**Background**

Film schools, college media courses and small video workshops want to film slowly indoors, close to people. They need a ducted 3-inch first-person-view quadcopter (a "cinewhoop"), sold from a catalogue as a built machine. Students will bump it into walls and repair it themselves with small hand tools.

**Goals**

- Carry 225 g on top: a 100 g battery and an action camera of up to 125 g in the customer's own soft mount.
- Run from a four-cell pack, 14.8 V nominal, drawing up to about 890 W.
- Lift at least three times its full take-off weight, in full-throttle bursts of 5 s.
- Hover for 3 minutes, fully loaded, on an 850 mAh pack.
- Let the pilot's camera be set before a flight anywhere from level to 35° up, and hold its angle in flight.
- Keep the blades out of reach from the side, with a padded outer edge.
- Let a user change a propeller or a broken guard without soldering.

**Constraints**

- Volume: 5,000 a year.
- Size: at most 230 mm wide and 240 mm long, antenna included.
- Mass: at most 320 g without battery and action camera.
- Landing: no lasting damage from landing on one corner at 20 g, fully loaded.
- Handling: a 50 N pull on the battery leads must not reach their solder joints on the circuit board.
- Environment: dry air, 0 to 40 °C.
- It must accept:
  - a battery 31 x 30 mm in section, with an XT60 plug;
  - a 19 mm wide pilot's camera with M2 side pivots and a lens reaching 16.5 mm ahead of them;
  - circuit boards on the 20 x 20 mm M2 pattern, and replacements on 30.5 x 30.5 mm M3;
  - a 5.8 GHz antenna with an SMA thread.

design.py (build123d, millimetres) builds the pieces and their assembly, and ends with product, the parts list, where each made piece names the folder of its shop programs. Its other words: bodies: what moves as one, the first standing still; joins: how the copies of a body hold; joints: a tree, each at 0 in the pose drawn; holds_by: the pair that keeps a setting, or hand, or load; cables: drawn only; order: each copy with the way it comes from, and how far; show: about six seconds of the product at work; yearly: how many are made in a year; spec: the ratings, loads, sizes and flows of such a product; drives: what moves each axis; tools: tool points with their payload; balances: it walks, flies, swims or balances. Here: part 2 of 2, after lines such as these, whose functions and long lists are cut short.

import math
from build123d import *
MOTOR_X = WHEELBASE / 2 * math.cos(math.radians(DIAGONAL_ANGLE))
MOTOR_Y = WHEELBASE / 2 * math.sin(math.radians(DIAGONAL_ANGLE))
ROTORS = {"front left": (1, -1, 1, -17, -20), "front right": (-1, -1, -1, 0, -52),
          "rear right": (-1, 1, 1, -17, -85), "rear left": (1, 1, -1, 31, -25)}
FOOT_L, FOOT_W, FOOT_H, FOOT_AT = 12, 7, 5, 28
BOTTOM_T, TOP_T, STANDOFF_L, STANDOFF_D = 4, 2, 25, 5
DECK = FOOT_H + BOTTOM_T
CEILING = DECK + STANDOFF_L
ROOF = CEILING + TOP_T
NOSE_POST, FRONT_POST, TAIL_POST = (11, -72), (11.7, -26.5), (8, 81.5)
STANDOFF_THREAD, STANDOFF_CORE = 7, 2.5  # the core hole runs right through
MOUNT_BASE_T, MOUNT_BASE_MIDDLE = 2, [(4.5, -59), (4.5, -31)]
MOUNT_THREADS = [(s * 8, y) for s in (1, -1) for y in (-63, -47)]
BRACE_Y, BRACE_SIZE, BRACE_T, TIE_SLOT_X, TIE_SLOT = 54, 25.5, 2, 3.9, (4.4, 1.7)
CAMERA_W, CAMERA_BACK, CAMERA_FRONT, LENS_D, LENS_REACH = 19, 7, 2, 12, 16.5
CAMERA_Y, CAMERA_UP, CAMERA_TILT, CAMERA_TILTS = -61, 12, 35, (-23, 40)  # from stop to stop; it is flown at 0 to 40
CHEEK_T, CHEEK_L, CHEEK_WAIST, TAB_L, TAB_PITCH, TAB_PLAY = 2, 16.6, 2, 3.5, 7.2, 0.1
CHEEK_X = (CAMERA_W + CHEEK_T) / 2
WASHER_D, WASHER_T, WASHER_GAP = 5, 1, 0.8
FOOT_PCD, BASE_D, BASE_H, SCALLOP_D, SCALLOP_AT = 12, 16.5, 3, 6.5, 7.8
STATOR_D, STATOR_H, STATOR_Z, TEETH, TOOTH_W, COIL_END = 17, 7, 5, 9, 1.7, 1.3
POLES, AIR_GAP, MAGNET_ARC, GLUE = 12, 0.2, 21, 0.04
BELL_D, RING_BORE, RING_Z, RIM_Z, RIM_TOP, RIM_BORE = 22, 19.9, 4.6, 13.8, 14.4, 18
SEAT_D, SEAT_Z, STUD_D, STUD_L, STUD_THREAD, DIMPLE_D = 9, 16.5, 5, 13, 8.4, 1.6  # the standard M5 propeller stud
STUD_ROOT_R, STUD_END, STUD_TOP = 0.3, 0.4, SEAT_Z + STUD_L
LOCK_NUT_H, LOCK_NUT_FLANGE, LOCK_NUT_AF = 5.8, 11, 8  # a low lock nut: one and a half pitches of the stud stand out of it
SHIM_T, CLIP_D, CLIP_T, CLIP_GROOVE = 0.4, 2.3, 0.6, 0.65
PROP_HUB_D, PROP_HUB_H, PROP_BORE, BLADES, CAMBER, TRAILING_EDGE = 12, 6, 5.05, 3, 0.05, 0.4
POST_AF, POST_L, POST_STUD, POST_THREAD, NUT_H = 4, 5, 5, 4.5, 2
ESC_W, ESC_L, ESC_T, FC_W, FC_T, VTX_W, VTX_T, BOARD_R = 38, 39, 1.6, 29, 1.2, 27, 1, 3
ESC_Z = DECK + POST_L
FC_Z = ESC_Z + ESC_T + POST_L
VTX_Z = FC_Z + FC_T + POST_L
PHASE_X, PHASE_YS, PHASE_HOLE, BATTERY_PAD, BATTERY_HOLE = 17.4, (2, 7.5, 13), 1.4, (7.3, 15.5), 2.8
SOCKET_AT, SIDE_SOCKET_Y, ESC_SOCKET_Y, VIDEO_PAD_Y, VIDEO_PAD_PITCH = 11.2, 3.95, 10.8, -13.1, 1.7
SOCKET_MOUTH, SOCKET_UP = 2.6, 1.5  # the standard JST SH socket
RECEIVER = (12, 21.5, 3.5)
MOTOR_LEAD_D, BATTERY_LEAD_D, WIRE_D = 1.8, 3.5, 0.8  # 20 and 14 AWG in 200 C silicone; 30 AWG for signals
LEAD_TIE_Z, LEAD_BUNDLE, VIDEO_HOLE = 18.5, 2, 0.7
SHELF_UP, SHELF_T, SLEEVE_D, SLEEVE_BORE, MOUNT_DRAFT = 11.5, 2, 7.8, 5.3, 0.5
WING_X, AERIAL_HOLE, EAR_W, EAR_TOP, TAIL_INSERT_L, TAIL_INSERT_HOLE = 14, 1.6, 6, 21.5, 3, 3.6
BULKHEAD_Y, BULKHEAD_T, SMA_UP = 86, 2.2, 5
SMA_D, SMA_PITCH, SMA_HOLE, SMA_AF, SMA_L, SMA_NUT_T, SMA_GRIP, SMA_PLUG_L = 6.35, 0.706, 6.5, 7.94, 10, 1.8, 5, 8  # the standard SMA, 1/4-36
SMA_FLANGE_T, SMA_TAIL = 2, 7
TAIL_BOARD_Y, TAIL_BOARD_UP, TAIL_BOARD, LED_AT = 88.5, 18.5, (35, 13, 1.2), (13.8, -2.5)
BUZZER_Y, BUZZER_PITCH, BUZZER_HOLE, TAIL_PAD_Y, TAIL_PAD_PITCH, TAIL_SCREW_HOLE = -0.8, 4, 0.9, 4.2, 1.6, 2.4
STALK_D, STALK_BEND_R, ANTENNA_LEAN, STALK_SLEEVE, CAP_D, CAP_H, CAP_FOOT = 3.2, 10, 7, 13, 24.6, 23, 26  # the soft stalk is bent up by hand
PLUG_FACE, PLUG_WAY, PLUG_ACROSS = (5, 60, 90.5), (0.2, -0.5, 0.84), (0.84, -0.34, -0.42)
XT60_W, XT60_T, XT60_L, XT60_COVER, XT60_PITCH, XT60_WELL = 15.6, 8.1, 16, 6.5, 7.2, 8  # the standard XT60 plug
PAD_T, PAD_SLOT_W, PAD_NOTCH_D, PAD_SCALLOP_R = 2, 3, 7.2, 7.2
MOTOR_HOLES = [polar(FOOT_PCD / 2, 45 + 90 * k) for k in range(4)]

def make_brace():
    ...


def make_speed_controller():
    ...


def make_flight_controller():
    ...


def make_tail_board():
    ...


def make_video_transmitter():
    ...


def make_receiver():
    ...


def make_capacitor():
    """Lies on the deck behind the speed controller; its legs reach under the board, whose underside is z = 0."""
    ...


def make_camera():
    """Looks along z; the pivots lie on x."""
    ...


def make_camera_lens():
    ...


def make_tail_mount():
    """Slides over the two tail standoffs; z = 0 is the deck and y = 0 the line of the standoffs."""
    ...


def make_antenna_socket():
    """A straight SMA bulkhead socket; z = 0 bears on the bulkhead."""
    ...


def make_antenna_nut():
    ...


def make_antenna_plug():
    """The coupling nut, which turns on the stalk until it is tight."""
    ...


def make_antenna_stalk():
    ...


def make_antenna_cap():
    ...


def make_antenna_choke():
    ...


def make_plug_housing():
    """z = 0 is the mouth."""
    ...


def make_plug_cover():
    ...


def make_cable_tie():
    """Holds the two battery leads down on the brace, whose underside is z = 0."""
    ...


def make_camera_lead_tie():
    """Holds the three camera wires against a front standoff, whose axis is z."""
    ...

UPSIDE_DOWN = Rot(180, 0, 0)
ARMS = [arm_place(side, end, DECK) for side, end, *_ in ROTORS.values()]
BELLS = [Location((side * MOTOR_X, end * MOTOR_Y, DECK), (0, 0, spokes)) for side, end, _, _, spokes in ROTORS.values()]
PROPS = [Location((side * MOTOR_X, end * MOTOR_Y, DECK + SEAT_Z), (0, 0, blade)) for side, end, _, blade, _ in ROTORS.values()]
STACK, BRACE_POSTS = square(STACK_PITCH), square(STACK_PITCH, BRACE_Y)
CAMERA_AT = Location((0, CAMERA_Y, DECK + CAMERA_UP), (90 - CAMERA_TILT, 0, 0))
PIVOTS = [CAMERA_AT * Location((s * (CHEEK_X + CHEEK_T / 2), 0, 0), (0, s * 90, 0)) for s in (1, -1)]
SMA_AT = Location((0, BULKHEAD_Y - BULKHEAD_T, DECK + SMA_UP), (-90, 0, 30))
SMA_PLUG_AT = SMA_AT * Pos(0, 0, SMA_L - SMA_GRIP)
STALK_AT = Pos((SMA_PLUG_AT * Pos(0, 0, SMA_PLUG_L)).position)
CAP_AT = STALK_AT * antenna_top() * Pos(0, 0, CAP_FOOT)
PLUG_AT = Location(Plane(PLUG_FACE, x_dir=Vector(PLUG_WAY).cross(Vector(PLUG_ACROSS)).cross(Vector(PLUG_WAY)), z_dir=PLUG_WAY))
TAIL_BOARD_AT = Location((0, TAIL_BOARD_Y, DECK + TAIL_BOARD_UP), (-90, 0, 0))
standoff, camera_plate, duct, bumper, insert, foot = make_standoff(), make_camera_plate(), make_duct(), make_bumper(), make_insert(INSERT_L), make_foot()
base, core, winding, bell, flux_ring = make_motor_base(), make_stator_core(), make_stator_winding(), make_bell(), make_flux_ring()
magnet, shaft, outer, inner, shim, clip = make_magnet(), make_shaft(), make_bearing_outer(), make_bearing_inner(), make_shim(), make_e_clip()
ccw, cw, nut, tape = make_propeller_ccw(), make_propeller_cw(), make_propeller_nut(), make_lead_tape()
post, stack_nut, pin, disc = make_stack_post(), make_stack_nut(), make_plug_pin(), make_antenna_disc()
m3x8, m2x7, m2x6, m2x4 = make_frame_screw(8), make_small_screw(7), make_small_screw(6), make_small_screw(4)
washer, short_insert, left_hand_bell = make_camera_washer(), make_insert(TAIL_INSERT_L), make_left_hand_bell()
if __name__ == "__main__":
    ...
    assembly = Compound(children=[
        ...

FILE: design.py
        *[place * left_hand_bell for place in BELLS[1::2]],  # Left-hand bell
        *[place * Pos(0, 0, RING_Z) * flux_ring for place in BELLS],  # Flux ring
        *[place * Location((0, 0, STATOR_Z), (0, 0, 360 / POLES * k - MAGNET_ARC / 2)) * magnet for place in BELLS for k in range(POLES)],  # Magnet
        *[place * shaft for place in BELLS],  # Shaft
        *[place * Pos(0, 0, -SHIM_T) * shim for place in BELLS],  # Shim
        *[arm * Pos(0, 0, -SHIM_T - CLIP_T) * clip for arm in ARMS],  # E-clip
        PROPS[0] * ccw,  # Front propeller CCW-1
        PROPS[1] * cw,  # Front propeller CW-1
        PROPS[2] * ccw,  # Rear propeller CCW-1
        PROPS[3] * cw,  # Rear propeller CW-1
        *[place * Pos(0, 0, PROP_HUB_H) * nut for place in PROPS[0::2]],  # Silver propeller nut
        *[place * Pos(0, 0, PROP_HUB_H) * nut for place in PROPS[1::2]],  # Black propeller nut
        *[arm * tape for arm in ARMS],  # Lead tape
        *[Pos(x, y, z - POST_L) * post for z in (FC_Z, VTX_Z) for x, y in STACK],  # Stack post
        *[Pos(x, y, DECK) * post for x, y in STACK + BRACE_POSTS],  # Base post
        *[Pos(x, y, FOOT_H) * UPSIDE_DOWN * m2x7 for x, y in STACK + BRACE_POSTS],  # Post screw
        *[Pos(x, y, VTX_Z + VTX_T) * stack_nut for x, y in STACK],  # Stack nut
        *[Pos(x, y, DECK + POST_L + BRACE_T) * stack_nut for x, y in BRACE_POSTS],  # Brace nut
        Pos(0, 0, ESC_Z) * make_speed_controller(),  # Speed controller-1
        Pos(0, 0, ESC_Z) * make_capacitor(),  # Capacitor-1
        Pos(0, 0, FC_Z) * make_flight_controller(),  # Flight controller-1
        Pos(0, 0, VTX_Z) * make_video_transmitter(),  # Video transmitter-1
        Pos(0, BRACE_Y, DECK) * make_receiver(),  # Receiver-1
        Pos(0, BRACE_Y, DECK + POST_L) * make_brace(),  # Brace-1
        Pos(0, BRACE_Y, DECK + POST_L) * make_cable_tie(),  # Cable tie-1
        *[Pos(s * CHEEK_X - CHEEK_T / 2, CAMERA_Y, DECK) * Location(Plane.YZ) * camera_plate for s in (1, -1)],  # Camera plate
        Pos(-FRONT_POST[0], FRONT_POST[1], LEAD_TIE_Z) * make_camera_lead_tie(),  # Camera lead tie-1
        CAMERA_AT * make_camera(),  # Camera-1
        CAMERA_AT * Pos(0, 0, LENS_REACH - 1) * make_camera_lens(),  # Camera lens-1
        *[pivot * washer for pivot in PIVOTS],  # Camera washer
        *[pivot * Pos(0, 0, WASHER_GAP) * m2x6 for pivot in PIVOTS],  # Camera screw
        Pos(0, TAIL_POST[1], DECK) * make_tail_mount(),  # Tail mount-1
        TAIL_BOARD_AT * make_tail_board(),  # Tail board-1
        *[TAIL_BOARD_AT * Pos(s * TAIL_POST[0], 0, TAIL_BOARD[2]) * m2x4 for s in (1, -1)],  # Tail screw
        *[TAIL_BOARD_AT * Pos(s * TAIL_POST[0], 0, 0) * short_insert for s in (1, -1)],  # Tail insert
        SMA_AT * make_antenna_socket(),  # Antenna socket-1
        SMA_AT * Pos(0, 0, BULKHEAD_T) * make_antenna_nut(),  # Antenna nut-1
        SMA_PLUG_AT * make_antenna_plug(),  # Antenna plug-1
        STALK_AT * make_antenna_stalk(),  # Antenna stalk-1
        CAP_AT * make_antenna_cap(),  # Antenna cap-1
        *[CAP_AT * Pos(0, 0, CAP_H - down) * disc for down in (3, 7)],  # Antenna disc
        CAP_AT * Pos(0, 0, 7) * make_antenna_choke(),  # Antenna choke-1
        PLUG_AT * make_plug_housing(),  # Battery plug housing-1
        *[PLUG_AT * Pos(s * XT60_PITCH / 2, 0, 0) * pin for s in (1, -1)],  # Battery plug pin
        PLUG_AT * make_plug_cover(),  # Battery plug cover-1
    ])


# ---------------------------------------------------------------- wiring
def cable(d, colour, points, last_body="frame"):
    """A cable through the points, heading at each from the one before to the one after."""
    points = [Vector(p) for p in points]
    through = []
    for k, point in enumerate(points):
        before, after = point - points[max(k - 1, 0)], points[min(k + 1, len(points) - 1)] - point
        way = sum((v.normalized() for v in (before, after) if v.length), Vector()).normalized()
        through.append([last_body if k == len(points) - 1 else "frame", [round(v, 2) for v in point], [round(v, 3) for v in way]])
    return {"d": d, "finish": f"{colour} plastic", "through": through}


def motor_leads():
    leads = []
    for arm, (side, end, *_) in zip(ARMS, ROTORS.values()):
        for lane, pad_y in zip((1, 0, -1), PHASE_YS):
            pitch, rest, top = MOTOR_LEAD_D + 0.05, MOTOR_LEAD_D / 2 + 0.05, ESC_Z + ESC_T
            on_arm = [(arm * Pos(u, -side * end * lane * pitch, z)).position
                      for u, z in ((-6.6, 2.8), (-9, 1.6), (-12, rest), (-16, rest), (-26, rest), (-34, rest), (-39, rest))]
            x = side * (PHASE_X + pitch * (lane + 1))
            inside = [(side * (17.1 + pitch * lane), end * (27.5 - lane), DECK + 3), (x, end * 21, top), (x, end * (pad_y + 4), top + 1.5),
                      (side * PHASE_X, end * pad_y, top + rest)]
            leads.append(cable(MOTOR_LEAD_D, "black", on_arm + inside))
    return leads


def battery_leads():
    top, lying, lane = ESC_Z + ESC_T + BATTERY_LEAD_D / 2, DECK + POST_L + BRACE_T + BATTERY_LEAD_D / 2, BATTERY_LEAD_D / 2 + 0.05
    leads = []
    for s, colour in ((1, "red"), (-1, "black")):
        plug = [(PLUG_AT * Pos(s * XT60_PITCH / 2, 0, -XT60_L - back)).position for back in (XT60_COVER + 1, 0)]
        leads.append(cable(BATTERY_LEAD_D, colour, [
            (s * BATTERY_PAD[0], BATTERY_PAD[1], top), (s * 7, 24, lying + 0.5), (s * 6.5, 34, lying + 0.5), (s * 3.2, 44, lying), (s * lane, 53, lying),
            (s * lane, 60, lying + 0.4), (s * lane, 70, lying + 4.6), (s * lane, 74.3, CEILING - 2), (s * lane, 75.5, ROOF + 6), (s * 2.6 - 0.5, 76.5, 57), *plug]))
    return leads


def harness(colours, points, across, last_body="frame", first=None, last=None):
    """Thin wires side by side at the 1 mm pitch of their plugs; at an end they may fan out to solder pads."""
    steps = [first or across, *[across] * (len(points) - 2), last or across]
    return [cable(WIRE_D, colour, [Vector(p) + Vector(step) * (k - (len(colours) - 1) / 2) for p, step in zip(points, steps)], last_body)
            for k, colour in enumerate(colours)]


def signal_leads():
    fc, esc, vtx, mouth = FC_Z + FC_T + SOCKET_UP, ESC_Z + ESC_T + SOCKET_UP, VTX_Z + VTX_T, SOCKET_AT + SOCKET_MOUTH
    on_pad, to_pads, front, tail = FC_Z + FC_T + WIRE_D / 2, (VIDEO_PAD_PITCH, 0, 0), -FC_W / 2, DECK + TAIL_BOARD_UP - TAIL_PAD_Y
    tied, shelf = (STANDOFF_D + LEAD_BUNDLE) / 2 - FRONT_POST[0], DECK + SHELF_UP
    socket = [(CAMERA_AT * Pos(0, 4, -CAMERA_BACK - back)).position for back in (6, 2)]
    return [
        # The six-way lead loops over the capacitor, with slack to pull either plug
        *harness(("black", "red", "white", "yellow", "green", "blue"),
                 [(0, mouth, fc), (0, mouth + 2.4, fc + 0.1), (0, 21.5, fc + 3), (0, 24.6, fc + 2.4), (0, 25.8, fc - 0.3), (0, 24, fc - 2.8),
                  (0, 20.3, esc + 2.4), (0, mouth + 2, esc + 0.1), (0, ESC_SOCKET_Y + SOCKET_MOUTH, esc)], (-1, 0, 0)),
        # Tied to a front standoff, with a slack loop for the camera's whole tilt
        *harness(("yellow", "red", "black"), [(-2 * VIDEO_PAD_PITCH, VIDEO_PAD_Y, on_pad), (-4, front - 3, on_pad + 1.2), (-6.5, -23.5, on_pad + 2.3),
                                              (tied, FRONT_POST[1], LEAD_TIE_Z + 2), (tied, FRONT_POST[1], LEAD_TIE_Z - 2), (-6.5, -30, 12.5),
                                              (3, -40.5, 12), *socket], (0.6, 0.6, 0), "camera", first=to_pads, last=(1, 0, 0)),
        *harness(("black", "red", "yellow", "green"), [(1.5 * VIDEO_PAD_PITCH, VIDEO_PAD_Y, on_pad), (2.5, front - 4, on_pad + 0.4), (1.5, front - 7, on_pad + 4),
                                                       (0.5, front - 4, vtx + 1.3), (0, -VTX_W / 2, vtx + SOCKET_UP)], (1, 0, 0), first=to_pads),
        # The side sockets have pin 1, ground, at the rear
        *harness(("black", "red", "white"), [(-mouth, -SIDE_SOCKET_Y, fc), (-mouth - 4.5, -SIDE_SOCKET_Y + 0.6, fc), (-mouth - 8, 2, fc - 1), (-mouth - 5, 12, fc - 1.3),
                                                   (-8, 21, fc - 0.3), (-5.5, 32, fc - 1), (-1.5, 37.5, 21), (0, 39.2, DECK + 6),
                                                   (0, BRACE_Y - RECEIVER[1] / 2, DECK + 2)], (-0.7, -0.2, -0.5), first=(0, -1, 0), last=(-1, 0, 0)),
        *harness(("black", "red", "green", "blue"), [(-mouth, SIDE_SOCKET_Y, fc), (-mouth - 4.4, 7, fc + 1.2), (-mouth - 3.2, 14, fc + 3), (-6, 22, fc + 3.5),
                                                     (-5, 40, fc + 2.5), (-9, 62, fc + 1.5), (-15, 75, tail + 3), (-16.8, 83.5, tail + 2.5), (-LED_AT[0], TAIL_BOARD_Y - WIRE_D / 2, tail)],
                 (0, 0, 1), first=(0, -1, 0), last=(TAIL_PAD_PITCH, 0, 0)),
        cable(1.2, "black", [(4, VTX_W / 2 - 2.5, vtx + 2), (4, 18, vtx + 1.8), (5, 36, vtx - 2), (6, 56, 22), (5.6, 66, 18.5), (2, 71.5, 15),
                             (0, 75, DECK + SMA_UP), (SMA_AT * Pos(0, 0, -SMA_TAIL)).position]),
        *[cable(1.1, "black", [(s * 3.5, BRACE_Y + RECEIVER[1] / 2, DECK + 2), (s * 7, 71, DECK + 2), (s * 13, 78, DECK + 2), (s * WING_X, TAIL_POST[1] + 2.8, shelf - 3),
                               (s * WING_X, TAIL_POST[1] + 3, shelf + SHELF_T), *free])
          for s, free in ((-1, [(-WING_X + 0.7, 84.2, 30), (-9, 88, 40), (-6.5, 92, 50), (-8, 95, 63)]),
                          (1, [(WING_X + 3, 85.5, 28), (25, 88, 33), (32, 89, 34), (41, 88, 33)]))],
    ]


# ---------------------------------------------------------------- product
def copies(name, count, first=1):
    return [f"{name}-{k}" for k in range(first, first + count)]


def share(name, each, n):
    """The copies that belong to rotor n."""
    return copies(name, each, (n - 1) * each + 1)


def thread(male, d, pitch, start, end):
    return {"male": male, "d": d, "pitch": pitch, "from": list(start), "to": list(end)}


def made(folder, material, finish, **more):
    return {"folder": folder, "material": material, "finish": finish, **more}


def bought(name, material, finish, grams, **more):
    return {"bought": name, "material": material, "finish": finish, "grams": grams, **more}


def put(names, way=None, travel=0, **more):
    return {"put": [names] if isinstance(names, str) else names, **({"from": list(way), "travel": travel} if way else {}), **more}


UP, DOWN = (0, 0, 1), (0, 0, -1)
NUMBERS = (1, 2, 3, 4)
PROPELLERS = ["Front propeller CCW-1", "Front propeller CW-1", "Rear propeller CCW-1", "Rear propeller CW-1"]
BELL_COPIES = ["Bell-1", "Left-hand bell-1", "Bell-2", "Left-hand bell-2"]
NUTS = ["Silver propeller nut-1", "Black propeller nut-1", "Silver propeller nut-2", "Black propeller nut-2"]
ANTENNA = ["Antenna plug-1", "Antenna stalk-1", "Antenna cap-1", *copies("Antenna disc", 2), "Antenna choke-1"]
PLUG = ["Battery plug housing-1", *copies("Battery plug pin", 2), "Battery plug cover-1"]
ARM_LAMINATE, CARBON = "FR4", "phenolic laminate"
STATOR = "wound brushless stator 1707, 9 teeth, 3600 rpm/V, 14.8 V 20 A"
BEARING = "ball bearing MR63ZZ 3 x 6 x 2.5, clearance MC4"
PAGODA = "pagoda antenna 5.8 GHz with SMA plug"
XT60 = "XT60 battery plug 60 A with cover"
FPV_CAMERA = "FPV camera 19 x 19, 5 V 0.6 W"
STRAP = "hook-and-loop strap 20 x 220 with buckle"  # drawn tight, its tail ends on the pack, out of the propellers' reach
SMA = "SMA bulkhead socket on a coaxial lead"
POST_THREADS = [thread(False, 2, 0.4, (0, 0, 0), (0, 0, POST_THREAD)), thread(True, 2, 0.4, (0, 0, POST_L), (0, 0, POST_L + POST_STUD))]
NYLON_NUT = bought("self-locking nylon hexagon nut M2", "PA6", "black plastic", 0.02, threads=[thread(False, 2, 0.4, (0, 0, 0), (0, 0, NUT_H))])
LOCK_NUT = "low flanged nylon-insert propeller nut M5, 5.8 high"
NUT_THREAD = thread(False, STUD_D, 0.8, (0, 0, 0), (0, 0, LOCK_NUT_H - 0.3))
STUD = thread(True, STUD_D, 0.8, (0, 0, STUD_TOP), (0, 0, STUD_TOP - STUD_THREAD))
CABLE_TIE = bought("cable tie 2.5 x 100", "PA6", "black plastic", 0.15, flexible=True)
M2X7 = bought("socket head screw M2 x 7", "steel", "blackened steel", 0.29, threads=[thread(True, 2, 0.4, (0, 0, 0), (0, 0, -7))])  # 8 would reach the windings
M3X8 = {"bought": "ISO7380 M3x8", "finish": "blackened steel"}
TORQUE_PER_AMPERE = 60 / (2 * math.pi * 3600)


def motor_steps(n):
    outer, inner = share("Bearing outer ring", 2, n), share("Bearing inner ring", 2, n)
    inward = ARMS[n - 1].x_axis.direction * -1
    return [
        # Each finished rotor is spun on a balancer and brought within 5 mg by a dab of epoxy putty under its magnets
        {"group": f"rotor {n}", "steps": [put(BELL_COPIES[n - 1]), put(f"Shaft-{n}", DOWN, 10), put(f"Flux ring-{n}", DOWN, 18),
                                          put(share("Magnet", POLES, n), DOWN, 16)]},
        {"group": f"motor {n}", "steps": [put(f"Motor base-{n}"), put([outer[0], inner[0]], DOWN, 5), put([outer[1], inner[1]], UP, 5),
                                          put([f"Stator core-{n}", f"Stator winding-{n}"], UP, 12), put(f"@rotor {n}", UP, 18),
                                          put(f"Shim-{n}", DOWN, 4), put(f"E-clip-{n}", [round(v, 3) for v in inward], 12)]},
        {"group": f"duct {n}", "steps": [put(f"Duct-{n}"), put(share("Duct insert", 3, n), DOWN, 6), put(f"Bumper-{n}", DOWN, 26)]}]


product = {
    "name": "Ducted 3-inch cinewhoop FPV quadcopter",
    "yearly": 5000,
    "pieces": {
        "Bottom plate": made("bottom_plate", ARM_LAMINATE, "#26282b plastic"),
        "Top plate": made("top_plate", CARBON, "#303338 plastic"),
        "Action camera base": made("action_camera_base", "aluminium 6061-T6", "#3a3d40 anodised aluminium", threads=[
            thread(False, 3, 0.5, (x, y, 0), (x, y, MOUNT_BASE_T)) for x, y in MOUNT_THREADS]),
        "Camera plate": made("camera_plate", CARBON, "#26282b plastic"),
        "Brace": made("brace", CARBON, "#26282b plastic"),
        "Standoff": made("standoff", "aluminium 6061-T6", "#3a3d40 anodised aluminium", threads=[
            thread(False, 3, 0.5, (0, 0, 0), (0, 0, STANDOFF_THREAD)), thread(False, 3, 0.5, (0, 0, STANDOFF_L), (0, 0, STANDOFF_L - STANDOFF_THREAD))]),
        "Foot": made("foot", "foam", "black foam"),
        "Battery pad": made("battery_pad", "rubber EPDM", "#1d2023 rubber"),
        "Duct": made("duct", "ABS", "#b01820 plastic"),
        "Bumper": made("bumper", "foam", "#222326 foam"),
        "Motor base": made("motor_base", "aluminium 6061-T6", "#2a2b2d anodised aluminium", threads=[
            thread(False, 2, 0.4, (x, y, 0), (x, y, BASE_H)) for x, y in MOTOR_HOLES]),
        "Bell": made("bell", "aluminium 7075-T6", "#e0701e anodised aluminium", threads=[STUD]),
        "Left-hand bell": made("left_hand_bell", "aluminium 7075-T6", "#e0701e anodised aluminium", threads=[{**STUD, "left": True}]),
        "Flux ring": made("flux_ring", "mild steel S235", "blackened steel"),
        "Shaft": made("shaft", "stainless steel 420", "stainless steel"),
        "Front propeller CCW": made("propeller_ccw", "PC", "#14161c plastic"),
        "Front propeller CW": made("propeller_cw", "PC", "#14161c plastic"),
        "Rear propeller CCW": made("propeller_ccw", "PC", "#6a1424 plastic"),
        "Rear propeller CW": made("propeller_cw", "PC", "#6a1424 plastic"),
        "Tail mount": made("tail_mount", "PA6", "black plastic"),
        "Speed controller": made("speed_controller", "FR4", "black plastic"),
        "Flight controller": made("flight_controller", "FR4", "black plastic"),
        "Tail board": made("tail_board", "FR4", "black plastic"),
        "Stator core": bought(STATOR, "steel", "#3f5a48 paint", 4.2),
        "Stator winding": bought(STATOR, "copper", "copper", 2.4),
        "Magnet": bought("neodymium arc magnet N52SH 3.4 x 1.2 x 7", "neodymium", "nickel", 0.22),
        "Bearing outer ring": bought(BEARING, "steel", "steel", 0.19),
        "Bearing inner ring": bought(BEARING, "steel", "steel", 0.09),
        "Shim": bought("brass shim washer 3 x 4 x 0.4", "brass", "brass", 0.02),
        "E-clip": {"bought": "DIN6799 2.3"},
        "Silver propeller nut": bought(LOCK_NUT, "steel", "zinc steel", 1.5, threads=[NUT_THREAD]),
        "Black propeller nut": bought(f"{LOCK_NUT}, left-hand", "steel", "blackened steel", 1.5, threads=[{**NUT_THREAD, "left": True}]),
        "Bottom screw": M3X8, "Top screw": M3X8,
        "Motor screw": M2X7, "Post screw": M2X7,
        "Duct screw": M2X7,  # goes in dry, to spare the ABS boss
        "Camera screw": bought("socket head screw M2 x 6 with nylon thread lock patch, DIN 267-28", "steel", "blackened steel", 0.27,
                               threads=[thread(True, 2, 0.4, (0, 0, 0), (0, 0, -6))]),
        "Camera washer": bought("rubber washer 2.2 x 5 x 1, EPDM 70 Shore A", "rubber EPDM", "black rubber", 0.02),
        "Tail screw": {"bought": "ISO4762 M2x4", "finish": "blackened steel"},
        "Tail insert": {"bought": "INSERT M2x3"},
        "Duct insert": {"bought": "INSERT M2x4"},
        "Base post": bought("aluminium hexagon post M2 x 5 + 5", "aluminium", "#2a2b2d anodised aluminium", 0.19, threads=POST_THREADS),
        "Stack post": bought("nylon hexagon post M2 x 5 + 5", "PA6", "black plastic", 0.08, threads=POST_THREADS),
        "Stack nut": NYLON_NUT, "Brace nut": NYLON_NUT,
        "Capacitor": bought("electrolytic capacitor 470 uF 35 V, 10 x 16", "aluminium", "#1c2230 plastic", 2.3),
        "Video transmitter": bought("video transmitter module 5.8 GHz 200 mW, 5 V 2 W", "FR4", "#b8202c plastic", 4),
        "Receiver": bought("radio receiver module 2.4 GHz SBUS, 5 V 0.15 W", "FR4", "#1f3f7a plastic", 1.6),
        "Camera": bought(FPV_CAMERA, "ABS", "black plastic", 5.5, threads=[
            thread(False, 2, 0.4, (s * CAMERA_W / 2, 0, 0), (s * (CAMERA_W / 2 - 4), 0, 0)) for s in (1, -1)]),
        "Camera lens": bought(FPV_CAMERA, "glass", "#1b2c40 glass", 0.3),
        "Antenna socket": bought(SMA, "brass", "gold", 2.6, threads=[thread(True, SMA_D, SMA_PITCH, (0, 0, SMA_L), (0, 0, 1))]),
        "Antenna nut": bought("SMA nut 1/4-36", "brass", "gold", 0.35, threads=[thread(False, SMA_D, SMA_PITCH, (0, 0, 0), (0, 0, SMA_NUT_T))]),
        "Antenna plug": bought(PAGODA, "brass", "gold", 1.8, threads=[thread(False, SMA_D, SMA_PITCH, (0, 0, 0), (0, 0, SMA_GRIP))]),
        "Antenna stalk": bought(PAGODA, "copper", "black plastic", 2.2),
        "Antenna cap": bought(PAGODA, "ABS", "black plastic", 1.6),
        "Antenna disc": bought(PAGODA, "FR4", "green plastic", 0.55),
        "Antenna choke": bought(PAGODA, "FR4", "green plastic", 0.15),
        "Battery plug housing": bought(XT60, "PA6", "#e2ae2c plastic", 1.4),
        "Battery plug pin": bought(XT60, "brass", "gold", 1.1),
        "Battery plug cover": bought(XT60, "PA6", "#26262a plastic", 0.6),
        "Strap": bought(STRAP, "fabric", "#1c1d22 fabric", 4),
        "Buckle": bought(STRAP, "acetal (POM)", "black plastic", 0.7),
        "Lead tape": bought("PVC insulating tape, 17 wide", "PVC", "black plastic", 0.12, flexible=True),
        "Cable tie": CABLE_TIE, "Camera lead tie": CABLE_TIE,
    },
    "bodies": {
        "frame": ["Bottom plate-1"],
        **{f"{name} rotor": [BELL_COPIES[n - 1], f"Flux ring-{n}", f"Shaft-{n}", f"Shim-{n}", f"E-clip-{n}", *share("Magnet", POLES, n),
                             *share("Bearing inner ring", 2, n), PROPELLERS[n - 1], NUTS[n - 1]] for n, name in enumerate(ROTORS, 1)},
        "camera": ["Camera-1", "Camera lens-1", *copies("Camera washer", 2), *copies("Camera screw", 2)],
    },
    # The inserts are knurled and set with heat, not pressed, and only screws that go into aluminium are set with thread locker
    # Foam, pad, tape and receiver are self-adhesive; the shim is picked to leave the rotor 0.05 of end float
    "joins": [
        *[join for n in NUMBERS for join in (
            [f"Shaft-{n}", BELL_COPIES[n - 1], "press"], [f"Flux ring-{n}", BELL_COPIES[n - 1], "glue"], [f"Stator core-{n}", f"Motor base-{n}", "glue"],
            [f"E-clip-{n}", f"Shaft-{n}", "snap"], [f"Bumper-{n}", f"Duct-{n}", "glue"], [f"Foot-{n}", "Bottom plate-1", "glue"],
            [f"Lead tape-{n}", "Bottom plate-1", "glue"],
            *[[copy, f"Flux ring-{n}", "glue"] for copy in share("Magnet", POLES, n)],
            *[[copy, f"Motor base-{n}", "press"] for copy in share("Bearing outer ring", 2, n)],
            *[[copy, f"Duct-{n}", "press"] for copy in share("Duct insert", 3, n)])],
        ["Battery pad-1", "Top plate-1", "glue"], ["Receiver-1", "Bottom plate-1", "glue"], ["Capacitor-1", "Speed controller-1", "solder"],
        *[[copy, "Tail mount-1", "press"] for copy in copies("Tail insert", 2)],
        ["Cable tie-1", "Brace-1", "tie"], ["Camera lead tie-1", "Standoff-4", "tie"],
        ["Strap-1", "Top plate-1", "tie"],  # threaded through two slots and closed by its own hooks
    ],
    "joints": [
        *[{"name": name, "type": "hinge", "on": "frame", "moves": f"{name} rotor", "at": [side * MOTOR_X, end * MOTOR_Y, DECK + STATOR_Z], "axis": [0, 0, hand]}
          for name, (side, end, hand, *_) in ROTORS.items()],
        {"name": "camera tilt", "type": "hinge", "on": "frame", "moves": "camera", "at": [0, CAMERA_Y, DECK + CAMERA_UP], "axis": [-1, 0, 0],
         "range": [tilt - CAMERA_TILT for tilt in CAMERA_TILTS], "holds_by": ["Camera plate-1", "Camera-1"]},
    ],
    "drives": [{"joint": name, "by": [f"Stator core-{n}", f"Flux ring-{n}"], "rated": round(15 * TORQUE_PER_AMPERE, 3),
                "peak": round(20 * TORQUE_PER_AMPERE, 3), "speed": 38000 * 6, "brake": False} for n, name in enumerate(ROTORS, 1)],
    "tools": [{"on": "Top plate-1", "at": [0, 0, ROOF + PAD_T], "payload_kg": 0.225}],  # battery and action camera
    "balances": True,
    # Rails and the cables that carry them
    #   VBAT  14.8 V (16.8 full), 60 A rated, 80 A peak: four-cell pack on the XT60 plug, two 14 AWG leads to the speed controller,
    #         which has the 470 uF can, ceramic capacitors at every bridge and a 17 V clamp
    #   +10V  0.02 A for the gate drivers and +3V3 0.1 A for the four motor processors: regulators on the speed controller
    #   +5V   0.9 A: step-down converter on the flight controller, fed through the six-way lead
    #   +4V7  0.2 A from +5V or from USB, each through its own diode: the receiver, and +3V3 0.15 A for the logic
    #   Motors: one three-phase bridge of 20 A each, three 20 AWG leads along each arm; the rotor is sensed through the idle phase
    #   Camera: 5 V, ground and video in the front holes. Transmitter: 5 V, ground, video and control; coaxial lead to the antenna
    #   Receiver: ground, 4.7 V and SBUS on the three-way side socket. Tail board: ground, 5 V, LED data and buzzer on the four-way one
    #   USB: for set-up a lead with an angled plug comes down into the 22 mm well between the two left ducts; a TVS array guards its lines
    #   Signal leads end in JST SH plugs or soldered holes; the plugs' housings are left undrawn
    #   As on such machines there is no fuse: the plug is keyed, and the flight controller warns of a flat pack through the buzzer
    #   Stop: the radio's arming switch or loss of signal stops all four motors; pulling the plug isolates the machine
    "cables": [*motor_leads(), *battery_leads(), *signal_leads()],
    "order": [
        *[step for n in NUMBERS for step in motor_steps(n)],
        {"group": "camera bay", "steps": [put(["Camera-1", "Camera lens-1"]), put("Camera plate-1", (1, 0, 0), 5), put("Camera plate-2", (-1, 0, 0), 5),
                                          *[put(f"Camera {name}-{k}", (s, 0, 0), 8) for k, s in ((1, 1), (2, -1)) for name in ("washer", "screw")]]},
        {"group": "tail", "steps": [put("Tail mount-1"), put(copies("Tail insert", 2), (0, 1, 0), 5), put("Antenna socket-1", (0, -1, 0), 20), put("Antenna nut-1", (0, 1, 0), 10),
                                    put("Tail board-1", (0, 1, 0), 5), put(copies("Tail screw", 2), (0, 1, 0), 8)]},
        {"group": "power board", "steps": [put("Speed controller-1"), put("Capacitor-1", DOWN, 8)]},
        put("Bottom plate-1"),
        *[put(f"@motor {n}", UP, 10) for n in NUMBERS], put(copies("Motor screw", 16), DOWN, 8),
        put(copies("Base post", 8), UP, 5), put(copies("Post screw", 8), DOWN, 8),
        put("@power board", UP, 20), put(copies("Stack post", 4), UP, 8),
        *[put(f"Lead tape-{n}", in_place="wound") for n in NUMBERS],
        put("Flight controller-1", UP, 10), put(copies("Stack post", 4, 5), UP, 8),
        put("Video transmitter-1", UP, 10), put(copies("Stack nut", 4), UP, 6),
        put("Receiver-1", UP, 20), put("Brace-1", UP, 20), put(copies("Brace nut", 4), UP, 6), put("Cable tie-1", in_place="tied"),
        put("@camera bay", UP, 30),
        put(copies("Standoff", 8), UP, 30), put(copies("Bottom screw", 8), DOWN, 10), put("Camera lead tie-1", in_place="tied"),
        put("@tail", UP, 30),
        *[put(f"@duct {n}", UP, 35) for n in NUMBERS], put(copies("Duct screw", 12), DOWN, 8),
        put("Top plate-1", UP, 10), put("Action camera base-1", UP, 5), put(copies("Top screw", 8), UP, 8), put("Battery pad-1", UP, 5),
        put("Buckle-1", (-1, 0, 0), 20), put("Strap-1", in_place="threaded"),
        put(ANTENNA, (0, 1, 0), 10), put(PLUG, PLUG_WAY, 30),
        put(copies("Foot", 4), DOWN, 5),
        put(PROPELLERS, UP, 20), put(NUTS, UP, 10),
    ],
    "show": [
        {"move": {"camera tilt": -CAMERA_TILT}, "seconds": 0.8},
        {"move": {"camera tilt": -10}, "seconds": 0.6},
        {"light": True, "seconds": 0.4},
        {"move": {name: 360 for name in ROTORS}, "seconds": 1.2},
        {"move": {name: 3600 for name in ROTORS}, "seconds": 3, "steady": True},
    ],
    "spec": {"grams": 314, "size": [215, 219, None], "volts": 14.8, "watts": 890},
}
